Hand-over note: shower stool, after visiting the bathroom retailer

The customer sells online to people who can't or won't stand through a whole shower, and to small hotels. They want a backless, slatted wooden stool that stands loose in the shower. It is a seat first, and also a footrest for shaving or a place for towels. It should look like furniture, not hospital equipment.

What they need:
- 2,000 a year.
- Seat height between 430 and 485 mm, the usual range for accessible shower seats.
- Seat at least 450 x 300 mm. The whole stool must stand within 560 x 400 mm, because shower trays are small.
- It carries a 150 kg person, also when they perch on the front edge or drop onto one corner.
- People lean and twist as they wash. Allow for a 400 N push at seat height, in any horizontal direction.
- The floor beneath stays clear up to 300 mm, for feet and for a squeegee.
- No more than 6 kg, because the user lifts it out by the seat.
- Daily hot water, soap and shampoo, then drying in room air, for five years. No puddles on the seat, no rust stains, no coating to renew.
- A wet sitter should not slide off sideways.
- It stands on bare tiles and must neither skid nor scratch them.
- The owner can take the seat off with one common hand tool, clean under it and refit it many times.

Works cost should stay near 120 euros, packed.

We make it in our own joinery shop, which has the usual saws, planers, moulder, lathe, CNC router, presses, steam box and spray booth. Our regular suppliers cover hardwoods, softwoods and panels, metal bar, tube and sheet work, castings, plastic and rubber mouldings, upholstery, adhesives and hardware.

**Design reasoning**

## What the shower and the sitter ask

150 kg is 1,500 N. I put all of it on one slat, on the middle of the front edge, or on one corner.

The 400 N push matters more. At a seat height of 464 mm it makes 186 N m. With the feet 293 mm apart front to back, that takes 633 N off the near pair of legs, which carry only 750 N. The far pair then takes nearly the whole push. Side to side the feet are 448 mm apart, so 414 N moves across and the far pair takes about 78% of the push.

## Teak, left bare

Beech and ash rot in daily wet, and oak's tannin stains black wherever it meets iron. Teak lasts without a coating, so there is nothing to renew. It is dear, so the cost aim has to be met in the way it is cut. I sand it to 240 grit and leave it. Wet teak breaks at about 80 MPa in bending, and I judge the joints against that.

## A dish made from straight slats

A shallow dish keeps a wet sitter centred and leads water to the middle. If the slats ran side to side, each would have to be sawn to a curve from stock about 32 mm thick. Run front to back, they stay straight and only the two rails are cut to a curve. That saves teak and machining, and the cost aim decides it.

The rails are cut to a 3,800 mm radius, which gives a dish 8.2 mm deep over the 500 mm width. Six slats of 52 x 24 mm and two outer boards leave seven gaps of 11.5 mm, one of them at the lowest point.

With 1,500 N at the middle of one slat over its 261 mm span, the stress is 1,500 x 261 / 4 / 4,992 mm³ = 20 MPa. The tenon is the weaker section. If the rail bears at mid-tenon, 750 N x 12.5 mm on about 290 mm³ gives 32 MPa. Close to a rail, nearly the whole 1,500 N falls on one tenon, up to 65 MPa, so the load test must cover that spot.

Two 6 mm rods of 316 stainless pass through all the slats and end in blind holes in the outer boards. They make neighbouring slats bend together. Rods of 8 mm would add 0.14 kg, and the sums above do without any. They are rolled to the dish, so every slat is drilled alike, and bedded in epoxy so that no water stands in the holes.

## Stiffness without a low stretcher

A stretcher near the floor would be the easy way to stop sway, but the floor must stay clear. At 300 mm it would still leave 200 N x 300 mm = 60 N m in each far leg, against 79 N m at the side apron, and it would add pieces and joints. I put the stiffness into the apron joints instead.

Front to back, each far leg takes 200 N x 396 mm = 79 N m. A tenon 30 mm deep and 10 mm thick has about 1,190 mm³, so it would see 67 MPa. I make the side aprons 64 mm deep with 44 x 10 x 36 mm tenons. That gives 29 MPa at the shoulder and under 40 MPa through the two peg holes, even if no load has passed into the leg by then.

Side to side, each far leg takes 155 N x 400 mm = 62 N m. On aprons 47 mm high with tenons 30 mm deep, the push would give about 53 MPa, and 150 kg in the middle of the seat would raise that to about 82 MPa, more than wet teak bears. So the long aprons are 64 mm high too, with 44 x 10 x 32 mm tenons, and the push gives 62,000 / 2,725 mm³ = 23 MPa. Their single peg crosses at mid-height, where it costs almost no strength.

A corner block, glued and held by four screws, ties each pair of aprons together behind the leg.

## A leg with a wide head

Two tenons have to share the top of each leg. In a plain 44 mm leg the long tenon could go in only 11 mm before it came too near the side tenon. I widen the head to 65 mm towards the long apron, which gives the full 32 mm and keeps 5 mm of wood between the mortises. Carrying the 65 mm width down to the floor would add about 1.3 kg over four legs. Below the head the leg is 44 mm square with 12 mm corner radii, and from there it tapers to 30 mm, the width of its foot. Straight legs would add about 0.4 kg and take the stool to 6.2 kg. The push bends a leg least near the floor, so the wood isn't missed there.

## Weight down through the corners, air between

A seat glued straight onto the legs would trap water and could never come off. Mine rests on four flat spacers, 8 mm thick, which reach from the side aprons over the leg tops. A corner load above the spacer goes through spacer and leg, not through a tenon: 1,500 N / (20 x 33.5 mm) = 2.2 MPa. The spacers are 128 mm long and end 4.5 mm inside the legs' outer faces. The curved underside leaves 4.3 to 7.9 mm of air over the legs. Level housings under the seat fit over the spacers and locate it.

The middle of each rail touches its long apron. A sitter on the front edge therefore bends that apron to 1,500 x 362 / 4 / 15,000 mm³ = 9 MPa.

Four M6 x 90 bolts come up through side apron and spacer into brass inserts. Wood screws would wear out their own threads after a few removals. At 1.5 N m each bolt pulls about 1,250 N, or 5.8 MPa under an 18 mm washer. The 72 mm of teak in the grip may move about 0.5 mm between wet and dry, an estimate still to be tested. A spring washer with 1.6 mm of travel follows it.

## Making 2,000 a year

Slats, outer boards and aprons are moulded strip, crosscut and then tenoned lying flat on the router. That asks for few stock thicknesses and round-edged tenons. Legs and rails are routed from planed blanks, so their mortises have round ends. The legs are tapered on the router too, one pair of faces at a time. Each mortise has a 2 mm lead-in that clears the fillet at the tenon's root. Corner blocks and spacers are cut from strip and drilled in jigs, and pegs are cut from dowel.

Bolts, washers, screws, inserts and feet are bought, in stainless, brass and rubber so that nothing rusts. The feet are 30 mm across and 10 mm high. Each has a stainless M6 stud moulded in, which screws into an insert in the leg like those in the seat. A foot screwed on from below would have only 1.5 mm of rubber to lose before the screw head met the tiles.

## Order of assembly

All glue faces are wiped free of the teak's oil. Slats go onto the rods from the middle outwards, the outer boards cap them, the rails close the ends, and the inserts go in. Each long apron is glued between two legs, then drilled and pegged from inside. The side aprons join the two frames and are pegged from the stool's sides. Corner blocks and their screws follow. The spacers are glued on, and the seat's housings place them while the glue is wet. Then come the bolts, the inserts in the legs and the feet.

## Check against the brief

- Seat height 430 to 485 mm: met, 456 mm at the lowest point and 464 mm at the ends.
- Seat at least 450 x 300 mm, stool within 560 x 400 mm: met, 500 x 345 mm with the legs inside the seat's outline.
- 150 kg anywhere: missed at the very edge, strength to be tested. The seat reaches 11 mm beyond the feet all round, so the whole weight right on an edge would tip the stool. The legs must splay until the feet fill the 560 x 400 mm allowed, which moves each foot 41 mm out sideways and 38.5 mm to the front or rear. How to cut such a leg has still to be worked out. With an upright head it needs a blank of about 99 x 76 mm instead of 65 x 44 mm, 2.6 times the teak. Leaning as a whole, it needs slanted shoulders and mortises. The weight alone could then put 1,500 x 41 = 62 N m on a long tenon, so the joints must be worked out afresh too. The apron joint that works hardest is the long tenon with the load on the front edge. If the legs held the apron's ends rigidly, it would take 1,500 x 362 / 8 = 68 N m, or 25 MPa. On the outer edge of a corner, the load falls about 6.5 mm beyond the spacer and tries to tip the rail. The bolt, 64 mm inside the spacer's end, then holds back 1,500 x 6.5 / 64 = 152 N. The outer board's tenon sees 152 x 30.5 / 290 mm³ = 16 MPa if its shoulders don't help. A drop at least doubles that. With spacers only 100 mm long, the load would fall 20.5 mm beyond them and the tenon would see 65 MPa before any drop.
- 400 N push: missed for lighter sitters, and for heavy ones well off the middle. With less than about 186 N m / 0.1465 m = 1,270 N on the middle of the seat, the full push tips the stool front to back. Splayed legs, with the middle of each foot 15 mm inside the limit, bring that to 186 / 0.185 = 1,005 N at best, and to 186 / 0.265 = 702 N side to side. A 60 kg sitter would need feet 2 x 186 / 600 = 0.62 m apart both ways, too much for a small tray. The strength is to be tested. Just short of tipping sideways, a lighter sitter leaves the whole push to the far legs: 200 N x 400 mm / 2,725 mm³ = 29 MPa on the bare long tenons. Under a 150 kg sitter the push alone puts about 23 MPa on them. But 150 kg in the middle of the seat can add 750 x 362 / 8 = 34 N m to a long tenon, about 35 MPa in all, and on the front edge, where the front legs take the whole push, up to twice as much. The worst case for the long tenons is a sitter of 186 / 0.224 = 830 N on the front edge, just short of tipping sideways: (400 x 400 + 830 x 362 / 8) / 2,725 mm³ = 72 MPa. The side tenons fare no better. With 1,270 N over one side apron, just short of tipping front to back, one far leg takes the whole push: 400 x 396 / 2,725 mm³ = 58 MPa at the shoulder. Through the peg holes, which leave about 2,060 mm³, it could reach 77 MPa, and the sitter's weight adds to both. That leaves only 3 MPa below wet teak's 80 MPa for the weight, too little to pass. The side tenons must have one peg at mid-height instead of two, and both joints must be worked out with weight and push together, then tested.
- Floor clear to 300 mm: met, 359 mm under the bolt heads.
- 6 kg: met dry, at 5.81 kg: 5.38 kg of teak at 650 kg/m³ and 0.43 kg of metal and rubber. Boards over about 670 kg/m³ would take it past 6 kg, so the teak is weighed before it is cut and denser boards go to other work. Side aprons 47 mm high would save about 0.12 kg, but I keep the stronger joint. Splayed legs may add no more than the 0.19 kg that is left, and water soaked up in the shower takes from that too. A wet stool must be weighed, and its boards made thinner if it passes 6 kg.
- Five years of wetting and drying: to be tested, above all the glued joints.
- No puddles, no sliding off: to be tested. The dish and the middle gap serve both.
- No rust stains, no coating: met by bare teak, stainless and brass.
- Grip and no scratches: to be tested. About 8 mm of solid rubber lies between the studs and the tiles. Worn feet must still be replaced, and they unscrew by hand. The feet don't adjust to an uneven floor, so the stool can rock. They need longer studs with lock nuts, which aren't in the model yet.
- Seat off with one tool: met, four bolts and a 5 mm hex key.
- 120 euros, at 2,000 a year: not costed. Teak, shop hours and packing must be worked out with the splayed legs before release. Straight slats, few strip thicknesses and the bare finish serve it.

To the buyer: the model that follows doesn't have the splayed legs, the single side pegs or the adjustable feet yet, and they hold up its release. So does one answer from you: no stool within 560 x 400 mm stands the full 400 N push under a lighter sitter, so which may change, the size or the push?

design.py (build123d, millimetres) builds the pieces and their assembly, and ends with product, the parts list, where each made piece names the folder of its shop programs. Its other words: bodies: what moves as one, the first standing still; joins: how the copies of a body hold; order: each copy with the way it comes from, and how far; carries: the load of its use; yearly: how many are made in a year; spec: the ratings, loads, sizes and flows of such a product.

FILE: design.py
"""Teak shower stool: a dished, slatted seat bolted over a four-leg apron frame."""

from math import cos, degrees, radians, sin, sqrt, tan

from build123d import *


# Seat
SEAT_W, SEAT_D, SEAT_T = 500, 345, 24
DISH_R = 3800
RAIL_W, CORNER_R, EDGE_R = 42, 10, 2
SLATS, SLAT_W, GAP, EASE_R = 6, 52, 11.5, 1
SEAT_TENON = (32, 8, 25)  # wide, thick, long
ROD_D, ROD_DROP, ROD_INSET = 6, 14, 40  # under the seat's face, and in from the rail
ROD_HOLE, ROD_SOCKET, ROD_END_PLAY, ROD_CHAMFER = 6.3, 15, 0.3, 0.5

# Base
BASE_H, OVERHANG = 432, 4
LEG, LEG_R, HEAD_W, TOE, TOE_R = 44, 12, 65, 30, 1  # tapered from under the head to the toe
APRON_H, APRON_T = 64, 22
APRON_TENON = (44, 10, 32)  # wide, thick, long
SIDE_APRON_H, SIDE_TENON = 64, (44, 10, 36)  # as high as the long aprons, with a longer tenon
SIDE_TENON_DROP = 14  # wood of the leg above that mortise
PLAY, GLUE_ROOM = 0.2, 1  # round a tenon, and beyond its end
ROOT_R, MOUTH = 2, 2  # fillet at a tenon's root, and the mortise's lead-in chamfer that clears it
PEG_HOLE, PEG_PLAY, PEG_L, PEG_INSET, PEG_LEAD = 6, 0.1, 36, 18, 1
SIDE_PEG_INSET, SIDE_PEG_PITCH = 12, 22  # two pegs in each side tenon
BLOCK_W, BLOCK_H, BLOCK_REACH = 20, 40, 74
SPACER_W, SPACER_L, SPACER_T = 20, 128, 8  # long enough to reach nearly to the leg's outer face
HOUSING_R, HOUSING_PLAY = 4, 0.3  # corners of a spacer's housing, and room round it for the wood to move
FOOT_D, FOOT_H, FOOT_R, FOOT_STUD = 30, 10, 1.5, 15

# Fastenings
BOLT_D, BOLT_L, BOLT_Y = 6, 90, 100  # ISO 4762 M6, plain thread, tightened to 1.5 N m
BOLT_HOLE = 7
BOLT_HEAD, BOLT_HEAD_H, BOLT_KEY, BOLT_SOCKET = 10, 6, 5, 3.3
WASHER_D, WASHER_BORE, WASHER_T = 18, 6.4, 1.6  # ISO 7093 M6, wide so as not to crush the teak
LOCK_D, LOCK_T, LOCK_SPLIT = 11.8, 1.6, 1  # DIN 127 B M6, pressed flat from 3.2 high: it follows the wood as it dries
INSERT_D, INSERT_L, INSERT_SINK, INSERT_HOLE, INSERT_DEPTH = 10, 15, 1, 8, 17  # M6 screw-in insert
INSERT_KEY, INSERT_SOCKET = 6, 4  # its hexagon drive
SCREW_D, SCREW_L, SCREW_HEAD, SCREW_HOLE, PILOT = 4, 30, 8, 4.5, 2.8  # countersunk wood screw
SCREW_AT, SCREW_GRIP = 56, 12  # from the frame's corner, and block under the head
SCREW_BORE, BORE_LIFT = 10, 0.5  # the counterbore, and its end above the head
SCREW_PITCH = 20  # two in each end of a block, one above the other

# Worked out
PITCH = SLAT_W + GAP
SLAT_L = SEAT_D - 2 * RAIL_W
SLAT_AT = [(i - (SLATS - 1) / 2) * PITCH for i in range(SLATS)]  # along the dish
SIDE_AT = (SLATS + 1) / 2 * PITCH
SIDE_TILT = degrees(SIDE_AT / DISH_R)
MID_R = DISH_R + SEAT_T / 2
ROD_R, ROD_Y, ROD_Z = DISH_R + ROD_DROP, SLAT_L / 2 - ROD_INSET, SEAT_T / 2 - ROD_DROP
ROD_ANGLE = 2 * degrees(SIDE_AT / DISH_R - (SLAT_W / 2 - ROD_SOCKET + ROD_END_PLAY) / ROD_R)
LEG_X, LEG_Y = (SEAT_W - LEG) / 2 - OVERHANG, (SEAT_D - LEG) / 2 - OVERHANG
LEG_L = BASE_H - FOOT_H
HEAD_X = HEAD_W - LEG / 2
COVE_R = HEAD_W - LEG + LEG_R
APRON_Z = BASE_H - APRON_H / 2
LONG_L, SHORT_L = 2 * (LEG_X - HEAD_X), 2 * LEG_Y - LEG
INNER_X, INNER_Y = LEG_X - APRON_T / 2, LEG_Y - APRON_T / 2
SIDE_X = MID_R * sin(radians(SIDE_TILT))
SIDE_JOINT_Z = BASE_H - SIDE_TENON_DROP - SIDE_TENON[0] / 2
SIDE_APRON_RISE = BASE_H - SIDE_APRON_H / 2 - SIDE_JOINT_Z  # its middle over that of its tenons
HOUSING = (SPACER_W + 2 * HOUSING_R, 2 * HOUSING_R, BOLT_Y + SPACER_L / 2 - SLAT_L / 2 + HOUSING_PLAY)  # wide, high, long
HOUSING_Z = SPACER_T - SEAT_T / 2  # its level floor, below the middle of the seat and so negative
BLOCK_PILOT_L = SCREW_L - SCREW_GRIP

BASE = (Align.CENTER, Align.CENTER, Align.MIN)
TOP = (Align.CENTER, Align.CENTER, Align.MAX)


def on_dish(along):
    """The middle of the seat's thickness, so far along the dish from its lowest point."""
    return Pos(0, 0, MID_R) * Rot(0, -degrees(along / DISH_R), 0) * Pos(0, 0, -MID_R)


def tenon(shoulder, size):
    """On a patch of its shoulder, which sinks into the piece."""
    wide, thick, long = size
    with BuildPart() as part:
        Box(wide + 2 * ROOT_R, thick + 2 * ROOT_R, ROOT_R, align=TOP)
        with BuildSketch():
            SlotOverall(wide - PLAY, thick - PLAY)
        extrude(amount=long)
        fillet(part.edges(Select.LAST).group_by(Axis.Z)[0], ROOT_R)
    return shoulder * part.part


def mortise(face, size):
    wide, thick, long = size
    with BuildPart() as part:
        with BuildSketch(face.reverse()):
            SlotOverall(wide + 2 * MOUTH, thick + 2 * MOUTH)
        extrude(amount=MOUTH, taper=45)
        with BuildSketch(face):
            SlotOverall(wide, thick)
        extrude(amount=-(long + GLUE_ROOM))
    return part.part


def drilled(d, depth):
    """A blind hole down from z = 0, with the drill's point."""
    with BuildPart() as part:
        with BuildSketch(Plane.XZ):
            Polygon((0, 0), (0, -depth - d / 2 / tan(radians(59))), (d / 2, -depth), (d / 2, 0), align=None)
        revolve(axis=Axis.Z)
    return part.part


def make_seat_rail():
    """The inner face lies on y = 0, the middle of the thickness at the origin."""
    with BuildPart() as rail:
        with BuildSketch(Plane.XZ):
            with Locations((0, MID_R)):
                Circle(DISH_R + SEAT_T)
                Circle(DISH_R, mode=Mode.SUBTRACT)
            Rectangle(SEAT_W, 4 * SEAT_T, mode=Mode.INTERSECT)
        extrude(amount=RAIL_W)
        fillet(rail.edges().filter_by(Axis.Z).group_by(Axis.Y)[0], CORNER_R)
        fillet([e for e in rail.edges() - rail.edges().filter_by(Axis.Z) if e.center().Y < -1], EDGE_R)
        with Locations(*[on_dish(s) for s in (-SIDE_AT, *SLAT_AT, SIDE_AT)]):
            add(mortise(Plane.XZ.reverse(), SEAT_TENON), mode=Mode.SUBTRACT)
        with BuildSketch(Plane.XZ):  # housings for the spacers, stopped short of the front
            with Locations((-LEG_X, HOUSING_Z - HOUSING_R), (LEG_X, HOUSING_Z - HOUSING_R)):
                SlotOverall(*HOUSING[:2])
        extrude(amount=HOUSING[2], mode=Mode.SUBTRACT)
    return rail.part


def make_slat():
    with BuildPart() as slat:
        with BuildSketch(Plane.XZ):
            RectangleRounded(SLAT_W, SEAT_T, EASE_R)
        extrude(amount=SLAT_L / 2, both=True)
        with PolarLocations(0, 2):
            add(tenon(Plane.XZ.offset(SLAT_L / 2), SEAT_TENON))
        with Locations(Plane.YZ), Locations((-ROD_Y, ROD_Z), (ROD_Y, ROD_Z)):
            Hole(ROD_HOLE / 2)
    return slat.part


def side_edge(z):
    """The outer edge of a seat side is bevelled, to stand upright in the seat."""
    return (SEAT_W / 2 - SIDE_X) / cos(radians(SIDE_TILT)) + z * tan(radians(SIDE_TILT))


def groove_floor(y):
    """On the level floor of a seat side's groove, facing down."""
    return on_dish(SIDE_AT).inverse() * Location((LEG_X, y, HOUSING_Z), (180, 0, 0))


def make_seat_side():
    """The outermost board of the seat, with blind holes for the rods and a groove that keys it to the spacers."""
    top = SEAT_T / 2
    with BuildPart() as side:
        with BuildSketch(Plane.XZ) as section:
            Polygon((-SLAT_W / 2, -top), (side_edge(-top), -top), (side_edge(top), top), (-SLAT_W / 2, top), align=None)
            fillet(section.vertices().sort_by(Axis.X)[2:], EDGE_R)
            fillet(section.vertices().group_by(Axis.X)[0], EASE_R)
        extrude(amount=SLAT_L / 2, both=True)
        with Locations(groove_floor(0)):
            Box(SPACER_W + 2 * HOUSING_PLAY, SEAT_D, SPACER_T, align=BASE, mode=Mode.SUBTRACT)
        with PolarLocations(0, 2):
            add(tenon(Plane.XZ.offset(SLAT_L / 2), SEAT_TENON))
        with Locations(*[Location((-SLAT_W / 2, y, ROD_Z), (0, -90, 0)) for y in (-ROD_Y, ROD_Y)]):
            add(drilled(ROD_HOLE, ROD_SOCKET), mode=Mode.SUBTRACT)
        with Locations(groove_floor(-BOLT_Y), groove_floor(BOLT_Y)):
            add(drilled(INSERT_HOLE, INSERT_DEPTH), mode=Mode.SUBTRACT)
    return side.part


def make_rod():
    """Bent to the dish, from its left end at the origin."""
    with BuildPart() as rod:
        with BuildSketch(Plane.YZ):
            Circle(ROD_D / 2)
        revolve(axis=Axis((0, 0, ROD_R), (0, -1, 0)), revolution_arc=ROD_ANGLE)
        chamfer(rod.faces().filter_by(GeomType.PLANE).edges(), ROD_CHAMFER)
    return rod.part


def leg_pegs(hand):
    """Where a leg's pegs enter: one from the inner face for the long apron, two from the stool's side for the side apron."""
    long_peg = Location((hand * (HEAD_X - PEG_INSET), LEG / 2, APRON_Z - FOOT_H), (-90, 0, 0))
    heights = [SIDE_JOINT_Z - FOOT_H + way * SIDE_PEG_PITCH / 2 for way in (-1, 1)]
    return [long_peg, *[Location((-hand * LEG / 2, LEG / 2 - SIDE_PEG_INSET, z), (0, -90 * hand, 0)) for z in heights]]


def make_leg(hand):
    """The head points to +x (hand 1) or to -x (hand -1); the side apron enters from +y."""
    under = LEG_L - APRON_H
    joint = LEG_L - APRON_H / 2
    with BuildPart() as leg:
        with BuildSketch(Plane.XY.offset(LEG_L)):
            with Locations((hand * (HEAD_W - LEG) / 2, 0)):
                RectangleRounded(HEAD_W, LEG, LEG_R)
        extrude(amount=-(APRON_H + COVE_R))
        with Locations(Location((hand * HEAD_X, 0, under - COVE_R), (90, 0, 0))):
            Cylinder(COVE_R, LEG, mode=Mode.SUBTRACT)
        with BuildSketch(Plane.XY.offset(under)):
            RectangleRounded(LEG, LEG, LEG_R)
        extrude(amount=-COVE_R)
        with BuildSketch():
            RectangleRounded(TOE, TOE, LEG_R - (LEG - TOE) / 2)
        with BuildSketch(Plane.XY.offset(under - COVE_R)):
            RectangleRounded(LEG, LEG, LEG_R)
        loft()
        fillet(leg.edges().group_by(Axis.Z)[0], TOE_R)
        fillet(leg.edges().group_by(Axis.Z)[-1], EDGE_R)
        add(mortise(Plane((hand * HEAD_X, 0, joint), (0, 0, 1), (hand, 0, 0)), APRON_TENON), mode=Mode.SUBTRACT)
        add(mortise(Plane((0, LEG / 2, SIDE_JOINT_Z - FOOT_H), (0, 0, 1), (0, 1, 0)), SIDE_TENON), mode=Mode.SUBTRACT)
        with Locations(*leg_pegs(hand)):
            add(drilled(PEG_HOLE, PEG_L + GLUE_ROOM), mode=Mode.SUBTRACT)
        with Locations(Rot(180, 0, 0)):
            add(drilled(INSERT_HOLE, INSERT_DEPTH), mode=Mode.SUBTRACT)
    return leg.part


def make_left_leg():
    return make_leg(1)


def make_right_leg():
    return make_leg(-1)


def pilots(x, z):
    """Where the block screws enter an apron's +y face."""
    return [Location((end * x, APRON_T / 2, z + way * SCREW_PITCH / 2), (-90, 0, 0)) for end in (-1, 1) for way in (-1, 1)]


def apron(length, height, size, rise=0):
    """Along x, the axis of its tenons."""
    with BuildPart() as part:
        with BuildSketch(Plane.YZ), Locations((0, rise)):
            RectangleRounded(APRON_T, height, EASE_R)
        extrude(amount=length / 2, both=True)
        with PolarLocations(0, 2):
            add(tenon(Plane((length / 2, 0, 0), (0, 0, 1), (1, 0, 0)), size))
    return part.part


def make_long_apron():
    with BuildPart() as part:
        add(apron(LONG_L, APRON_H, APRON_TENON))
        with Locations(*pilots(INNER_X - SCREW_AT, 0)):
            add(drilled(PILOT, BLOCK_PILOT_L), mode=Mode.SUBTRACT)
        with Locations(Plane.XZ), GridLocations(LONG_L + 2 * PEG_INSET, 0, 2, 1):
            Hole(PEG_HOLE / 2)
    return part.part


def make_side_apron():
    with BuildPart() as part:
        add(apron(SHORT_L, SIDE_APRON_H, SIDE_TENON, SIDE_APRON_RISE))
        with Locations(*pilots(INNER_Y - SCREW_AT, APRON_Z - SIDE_JOINT_Z)):
            add(drilled(PILOT, BLOCK_PILOT_L), mode=Mode.SUBTRACT)
        with Locations(Plane.XZ), GridLocations(SHORT_L + 2 * SIDE_PEG_INSET, SIDE_PEG_PITCH, 2, 2):
            Hole(PEG_HOLE / 2)
        with GridLocations(2 * BOLT_Y, 0, 2, 1):
            Hole(BOLT_HOLE / 2)
    return part.part


def block_screws():
    """The heads of a corner block's four screws, each square to its apron."""
    ends = [Location((SCREW_AT, SCREW_GRIP, 0), (-90, 0, 0)), Location((SCREW_GRIP, SCREW_AT, 0), (0, 90, 0))]
    return [Location((0, 0, way * SCREW_PITCH / 2), (0, 0, 45)) * end for end in ends for way in (-1, 1)]


def make_corner_block():
    """Along x, with mitred ends that point to the frame's corner at the origin."""
    front = BLOCK_REACH / sqrt(2)
    back = front - BLOCK_W
    with BuildPart() as block:
        with BuildSketch():
            Polygon((-back, back), (back, back), (front, front), (-front, front), align=None)
        extrude(amount=BLOCK_H / 2, both=True)
        with Locations(*block_screws()):
            with Locations((0, 0, BORE_LIFT + BLOCK_W)):
                add(drilled(SCREW_BORE, BLOCK_W), mode=Mode.SUBTRACT)
            Cylinder(SCREW_HOLE / 2, SCREW_GRIP, align=TOP, mode=Mode.SUBTRACT)
            Cone(0, SCREW_HEAD / 2, SCREW_HEAD / 2, align=TOP, mode=Mode.SUBTRACT)
    return block.part


def make_spacer():
    """Flat, and alike every way round. It lies on side apron and leg, under the seat side and the rail's end."""
    with BuildPart() as spacer:
        Box(SPACER_W, SPACER_L, SPACER_T, align=BASE)
        Hole(BOLT_HOLE / 2)
    return spacer.part


def make_peg():
    """Glued into a hole that is drilled through leg and tenon together while they are in the clamps, and sanded flush."""
    with BuildPart() as peg:
        Cylinder((PEG_HOLE - PEG_PLAY) / 2, PEG_L, align=TOP)
        chamfer(peg.edges().sort_by(Axis.Z)[0], PEG_LEAD)
    return peg.part


def make_foot():
    """A bought rubber pad with a moulded-in stud, solid down to the tread."""
    with BuildPart() as foot:
        Cylinder(FOOT_D / 2, FOOT_H, align=BASE)
        fillet(foot.edges().sort_by(Axis.Z)[0], FOOT_R)
        with Locations((0, 0, FOOT_H)):
            Cylinder(BOLT_D / 2, FOOT_STUD, align=BASE)
    return foot.part


def make_wood_screw():
    r, head = SCREW_D / 2, SCREW_HEAD / 2
    with BuildPart() as screw:
        with BuildSketch(Plane.XZ):
            Polygon((0, 0), (0, -SCREW_L), (0.15, -SCREW_L), (r, 1.2 * SCREW_D - SCREW_L), (r, r - head), (head, 0), align=None)
        revolve(axis=Axis.Z)
    return screw.part


def make_bolt():
    with BuildPart() as bolt:
        Cylinder(BOLT_D / 2, BOLT_L, align=TOP)
        Cylinder(BOLT_HEAD / 2, BOLT_HEAD_H, align=BASE)
        with BuildSketch(Plane.XY.offset(BOLT_HEAD_H)):
            RegularPolygon(BOLT_KEY / 2, 6, major_radius=False)
        extrude(amount=-BOLT_SOCKET, mode=Mode.SUBTRACT)
    return bolt.part


def make_washer():
    with BuildPart() as washer:
        Cylinder(WASHER_D / 2, WASHER_T, align=BASE)
        Hole(WASHER_BORE / 2)
    return washer.part


def make_lock_washer():
    with BuildPart() as washer:
        Cylinder(LOCK_D / 2, LOCK_T, align=BASE)
        Hole(WASHER_BORE / 2)
        Box(LOCK_D, LOCK_SPLIT, LOCK_T, align=(Align.MIN, Align.CENTER, Align.MIN), mode=Mode.SUBTRACT)
    return washer.part


def make_insert():
    with BuildPart() as insert:
        Cylinder(INSERT_D / 2, INSERT_L, align=TOP)
        with BuildSketch():
            RegularPolygon((INSERT_KEY + 0.1) / 2, 6, major_radius=False)
        extrude(amount=-INSERT_SOCKET, mode=Mode.SUBTRACT)
        Hole(BOLT_D / 2)
    return insert.part


if __name__ == "__main__":
    rail, side, slat, rod = make_seat_rail(), make_seat_side(), make_slat(), make_rod()
    left, right, long_apron, side_apron = make_left_leg(), make_right_leg(), make_long_apron(), make_side_apron()
    block, spacer, peg, foot = make_corner_block(), make_spacer(), make_peg(), make_foot()
    screw, bolt, washer, lock, insert = make_wood_screw(), make_bolt(), make_washer(), make_lock_washer(), make_insert()

    seat = Pos(0, 0, BASE_H + SEAT_T / 2)
    rod_end = seat * on_dish(-radians(ROD_ANGLE) * DISH_R / 2)
    halves = [Rot(0, 0, 0), Rot(0, 0, 180)]  # front or right, then rear or left
    flip = Rot(180, 0, 0)
    corners = [Location((x * INNER_X, y * INNER_Y, APRON_Z), (0, 0, a)) for x, y, a in ((-1, -1, -45), (1, -1, 45), (1, 1, 135), (-1, 1, 225))]
    bolts = [half * Pos(LEG_X, y, BASE_H) for half in halves for y in (-BOLT_Y, BOLT_Y)]
    feet = [half * Pos(x, -LEG_Y, 0) for half in halves for x in (-LEG_X, LEG_X)]
    inserts = [place * Pos(0, 0, SPACER_T + INSERT_SINK) for place in bolts] + [place * Pos(0, 0, FOOT_H + INSERT_SINK) for place in feet]
    under = Pos(0, 0, -SIDE_APRON_H) * flip
    pegs = [half * Pos(-hand * LEG_X, -LEG_Y, FOOT_H) * place for half in halves for hand in (1, -1) for place in leg_pegs(hand)]

    assembly = Compound(children=[
        *[half * Pos(-LEG_X, -LEG_Y, FOOT_H) * left for half in halves],  # Left leg
        *[half * Pos(LEG_X, -LEG_Y, FOOT_H) * right for half in halves],  # Right leg
        *[half * Pos(0, -LEG_Y, APRON_Z) * long_apron for half in halves],  # Long apron
        *[half * Location((LEG_X, 0, SIDE_JOINT_Z), (0, 0, 90)) * side_apron for half in halves],  # Side apron
        *[place * peg for place in pegs],  # Peg
        *[corner * block for corner in corners],  # Corner block
        *[corner * head * screw for corner in corners for head in block_screws()],  # Block screw
        *[half * seat * Pos(0, -SLAT_L / 2, 0) * rail for half in halves],  # Seat rail
        *[half * seat * on_dish(SIDE_AT) * side for half in halves],  # Seat side
        *[seat * on_dish(s) * slat for s in SLAT_AT],  # Slat
        rod_end * Pos(0, ROD_Y, ROD_Z) * rod,  # Rod-1
        rod_end * Pos(0, -ROD_Y, ROD_Z) * rod,  # Rod-2
        *[place * spacer for place in bolts],  # Spacer
        *[place * flip * insert for place in inserts],  # Insert
        *[place * under * washer for place in bolts],  # Washer
        *[place * under * Pos(0, 0, WASHER_T) * lock for place in bolts],  # Spring washer
        *[place * under * Pos(0, 0, WASHER_T + LOCK_T) * bolt for place in bolts],  # Seat bolt
        *[place * foot for place in feet],  # Foot
    ])


def copies(piece, *numbers):
    return [f"{piece}-{n}" for n in numbers]


def frame(n, way):
    """Two legs glued and pegged to their long apron; way is 1 at the front, -1 at the rear."""
    return {"group": f"frame {n}", "steps": [
        {"put": [f"Long apron-{n}"]},
        {"put": [f"Left leg-{n}"], "from": [-way, 0, 0], "travel": 40},
        {"put": [f"Right leg-{n}"], "from": [way, 0, 0], "travel": 40},
        {"put": copies("Peg", 6 * n - 5, 6 * n - 2), "from": [0, way, 0], "travel": 40}]}

def threaded(copy, way):
    """Slid along the curved rods, from their right end (way 1) or their left."""
    centre = [0, 0, BASE_H + SEAT_T + DISH_R]
    return {"put": [copy], "turn": {"at": centre, "axis": [0, -way, 0], "angle": ROD_ANGLE / 2 + 1}, "from": [way, 0, 0], "travel": 20}


TEAK = ["Left leg", "Right leg", "Long apron", "Side apron", "Peg", "Corner block", "Seat rail", "Seat side", "Slat", "Spacer"]
STAINLESS = {"material": "stainless steel 316", "finish": "stainless steel"}
CORNERS = [("Left leg-1", 1, 2), ("Right leg-1", 1, 1), ("Left leg-2", 2, 1), ("Right leg-2", 2, 2)]  # leg, long apron, side apron
SLAT_COPIES = copies("Slat", *range(1, SLATS + 1))
FOUR = (1, 2, 3, 4)

product = {
    "name": "Teak shower stool",
    "yearly": 2000,
    "pieces": {
        **{name: {"folder": name.lower().replace(" ", "_"), "material": "teak", "finish": "teak"} for name in TEAK},  # sanded to 240 grit and left bare
        "Rod": {"folder": "rod", **STAINLESS},
        "Block screw": {"bought": f"WOOD {SCREW_D}x{SCREW_L}", **STAINLESS},
        "Seat bolt": {"bought": f"ISO4762 M{BOLT_D}x{BOLT_L}", **STAINLESS},
        "Washer": {"bought": f"wide washer ISO 7093 M{BOLT_D}", "grams": 3, **STAINLESS},
        "Spring washer": {"bought": f"split lock washer DIN 127 B M{BOLT_D}", "grams": 1, **STAINLESS},
        "Insert": {"bought": f"screw-in insert for wood M{BOLT_D} x {INSERT_L}", "material": "brass C360", "finish": "brass", "grams": 4, "threads": [
            {"male": True, "d": INSERT_D, "pitch": -2.5, "from": [0, 0, 0], "to": [0, 0, -INSERT_L]},
            {"male": False, "d": BOLT_D, "pitch": 1, "from": [0, 0, -INSERT_SOCKET], "to": [0, 0, -INSERT_L]}]},
        "Foot": {"bought": f"screw-in rubber foot {FOOT_D} x {FOOT_H} with M{BOLT_D} x {FOOT_STUD} stud", "material": "rubber EPDM", "finish": "black rubber", "grams": 14, "threads": [
            {"male": True, "d": BOLT_D, "pitch": 1, "from": [0, 0, FOOT_H], "to": [0, 0, FOOT_H + FOOT_STUD]}]},  # the stainless stud is moulded in by its plate
    },
    "bodies": {"stool": []},

    "joins": [  # marine epoxy, on faces wiped free of the teak's own oil; it also beds the rods and seals their holes
        *[[board, other, "glue"] for board in SLAT_COPIES + copies("Seat side", 1, 2) for other in copies("Seat rail", 1, 2) + copies("Rod", 1, 2)],
        *[[piece, apron, "glue"] for n, (leg, i, k) in enumerate(CORNERS, 1) for piece in (leg, f"Corner block-{n}") for apron in (f"Long apron-{i}", f"Side apron-{k}")],
        *[[f"Peg-{3 * n + j}", piece, "glue"] for n, (leg, i, k) in enumerate(CORNERS)
          for j, apron in enumerate((f"Long apron-{i}", *copies("Side apron", k, k)), 1) for piece in (leg, apron)],
        *[[f"Spacer-{n}", f"Side apron-{(n + 1) // 2}", "glue"] for n in FOUR],
    ],
    "order": [
        frame(1, 1),
        frame(2, -1),
        {"group": "seat", "steps": [
            {"put": copies("Rod", 1, 2)},
            *[threaded(f"Slat-{n}", 1 if n > SLATS / 2 else -1) for n in (3, 4, 2, 5, 1, 6)],
            threaded("Seat side-1", 1),
            threaded("Seat side-2", -1),
            {"put": ["Seat rail-1"], "from": [0, -1, 0], "travel": 30},
            {"put": ["Seat rail-2"], "from": [0, 1, 0], "travel": 30},
            {"put": copies("Insert", *FOUR), "from": [0, 0, -1], "travel": 20}]},
        {"put": ["@frame 1"]},
        {"put": copies("Side apron", 1, 2), "from": [0, 1, 0], "travel": 40},
        {"put": ["@frame 2"], "from": [0, 1, 0], "travel": 40},
        {"put": copies("Peg", 2, 3, 11, 12), "from": [-1, 0, 0], "travel": 40},
        {"put": copies("Peg", 5, 6, 8, 9), "from": [1, 0, 0], "travel": 40},
        {"put": copies("Corner block", *FOUR), "from": [0, 0, 1], "travel": 50},
        {"put": copies("Block screw", 1, 2, 7, 8), "from": [0, 1, 0], "travel": 50},
        {"put": copies("Block screw", 9, 10, 15, 16), "from": [0, -1, 0], "travel": 50},
        {"put": copies("Block screw", 3, 4, 13, 14), "from": [1, 0, 0], "travel": 50},
        {"put": copies("Block screw", 5, 6, 11, 12), "from": [-1, 0, 0], "travel": 50},
        {"put": copies("Spacer", *FOUR), "from": [0, 0, 1], "travel": 20},  # the seat's housings place them while their glue is wet
        {"put": ["@seat"], "from": [0, 0, 1], "travel": 40},
        {"put": copies("Washer", *FOUR), "from": [0, 0, -1], "travel": 25},
        {"put": copies("Spring washer", *FOUR), "from": [0, 0, -1], "travel": 25},
        {"put": copies("Seat bolt", *FOUR), "from": [0, 0, -1], "travel": BOLT_L + 10},
        {"put": copies("Insert", 5, 6, 7, 8), "from": [0, 0, -1], "travel": 20},
        {"put": copies("Foot", *FOUR), "from": [0, 0, -1], "travel": FOOT_STUD + 10},
    ],
    "carries": [{"on": copies("Slat", 2, 3, 4, 5), "newtons": 1500}],
    "spec": {"size": [500, 345, 464], "grams": 5810, "loads": [
        {"on": "Slat-3", "newtons": 1500, "way": [0, 0, -1]},  # the whole weight on one slat
        {"on": "Seat rail-1", "newtons": 1500, "way": [0, 0, -1]},  # or on the front edge
        {"on": "Seat rail-1", "newtons": 1500, "way": [0, 0, -1], "at": [LEG_X, (RAIL_W - SEAT_D) / 2, BASE_H + SEAT_T + SPACER_T]}]},  # or on a corner
}
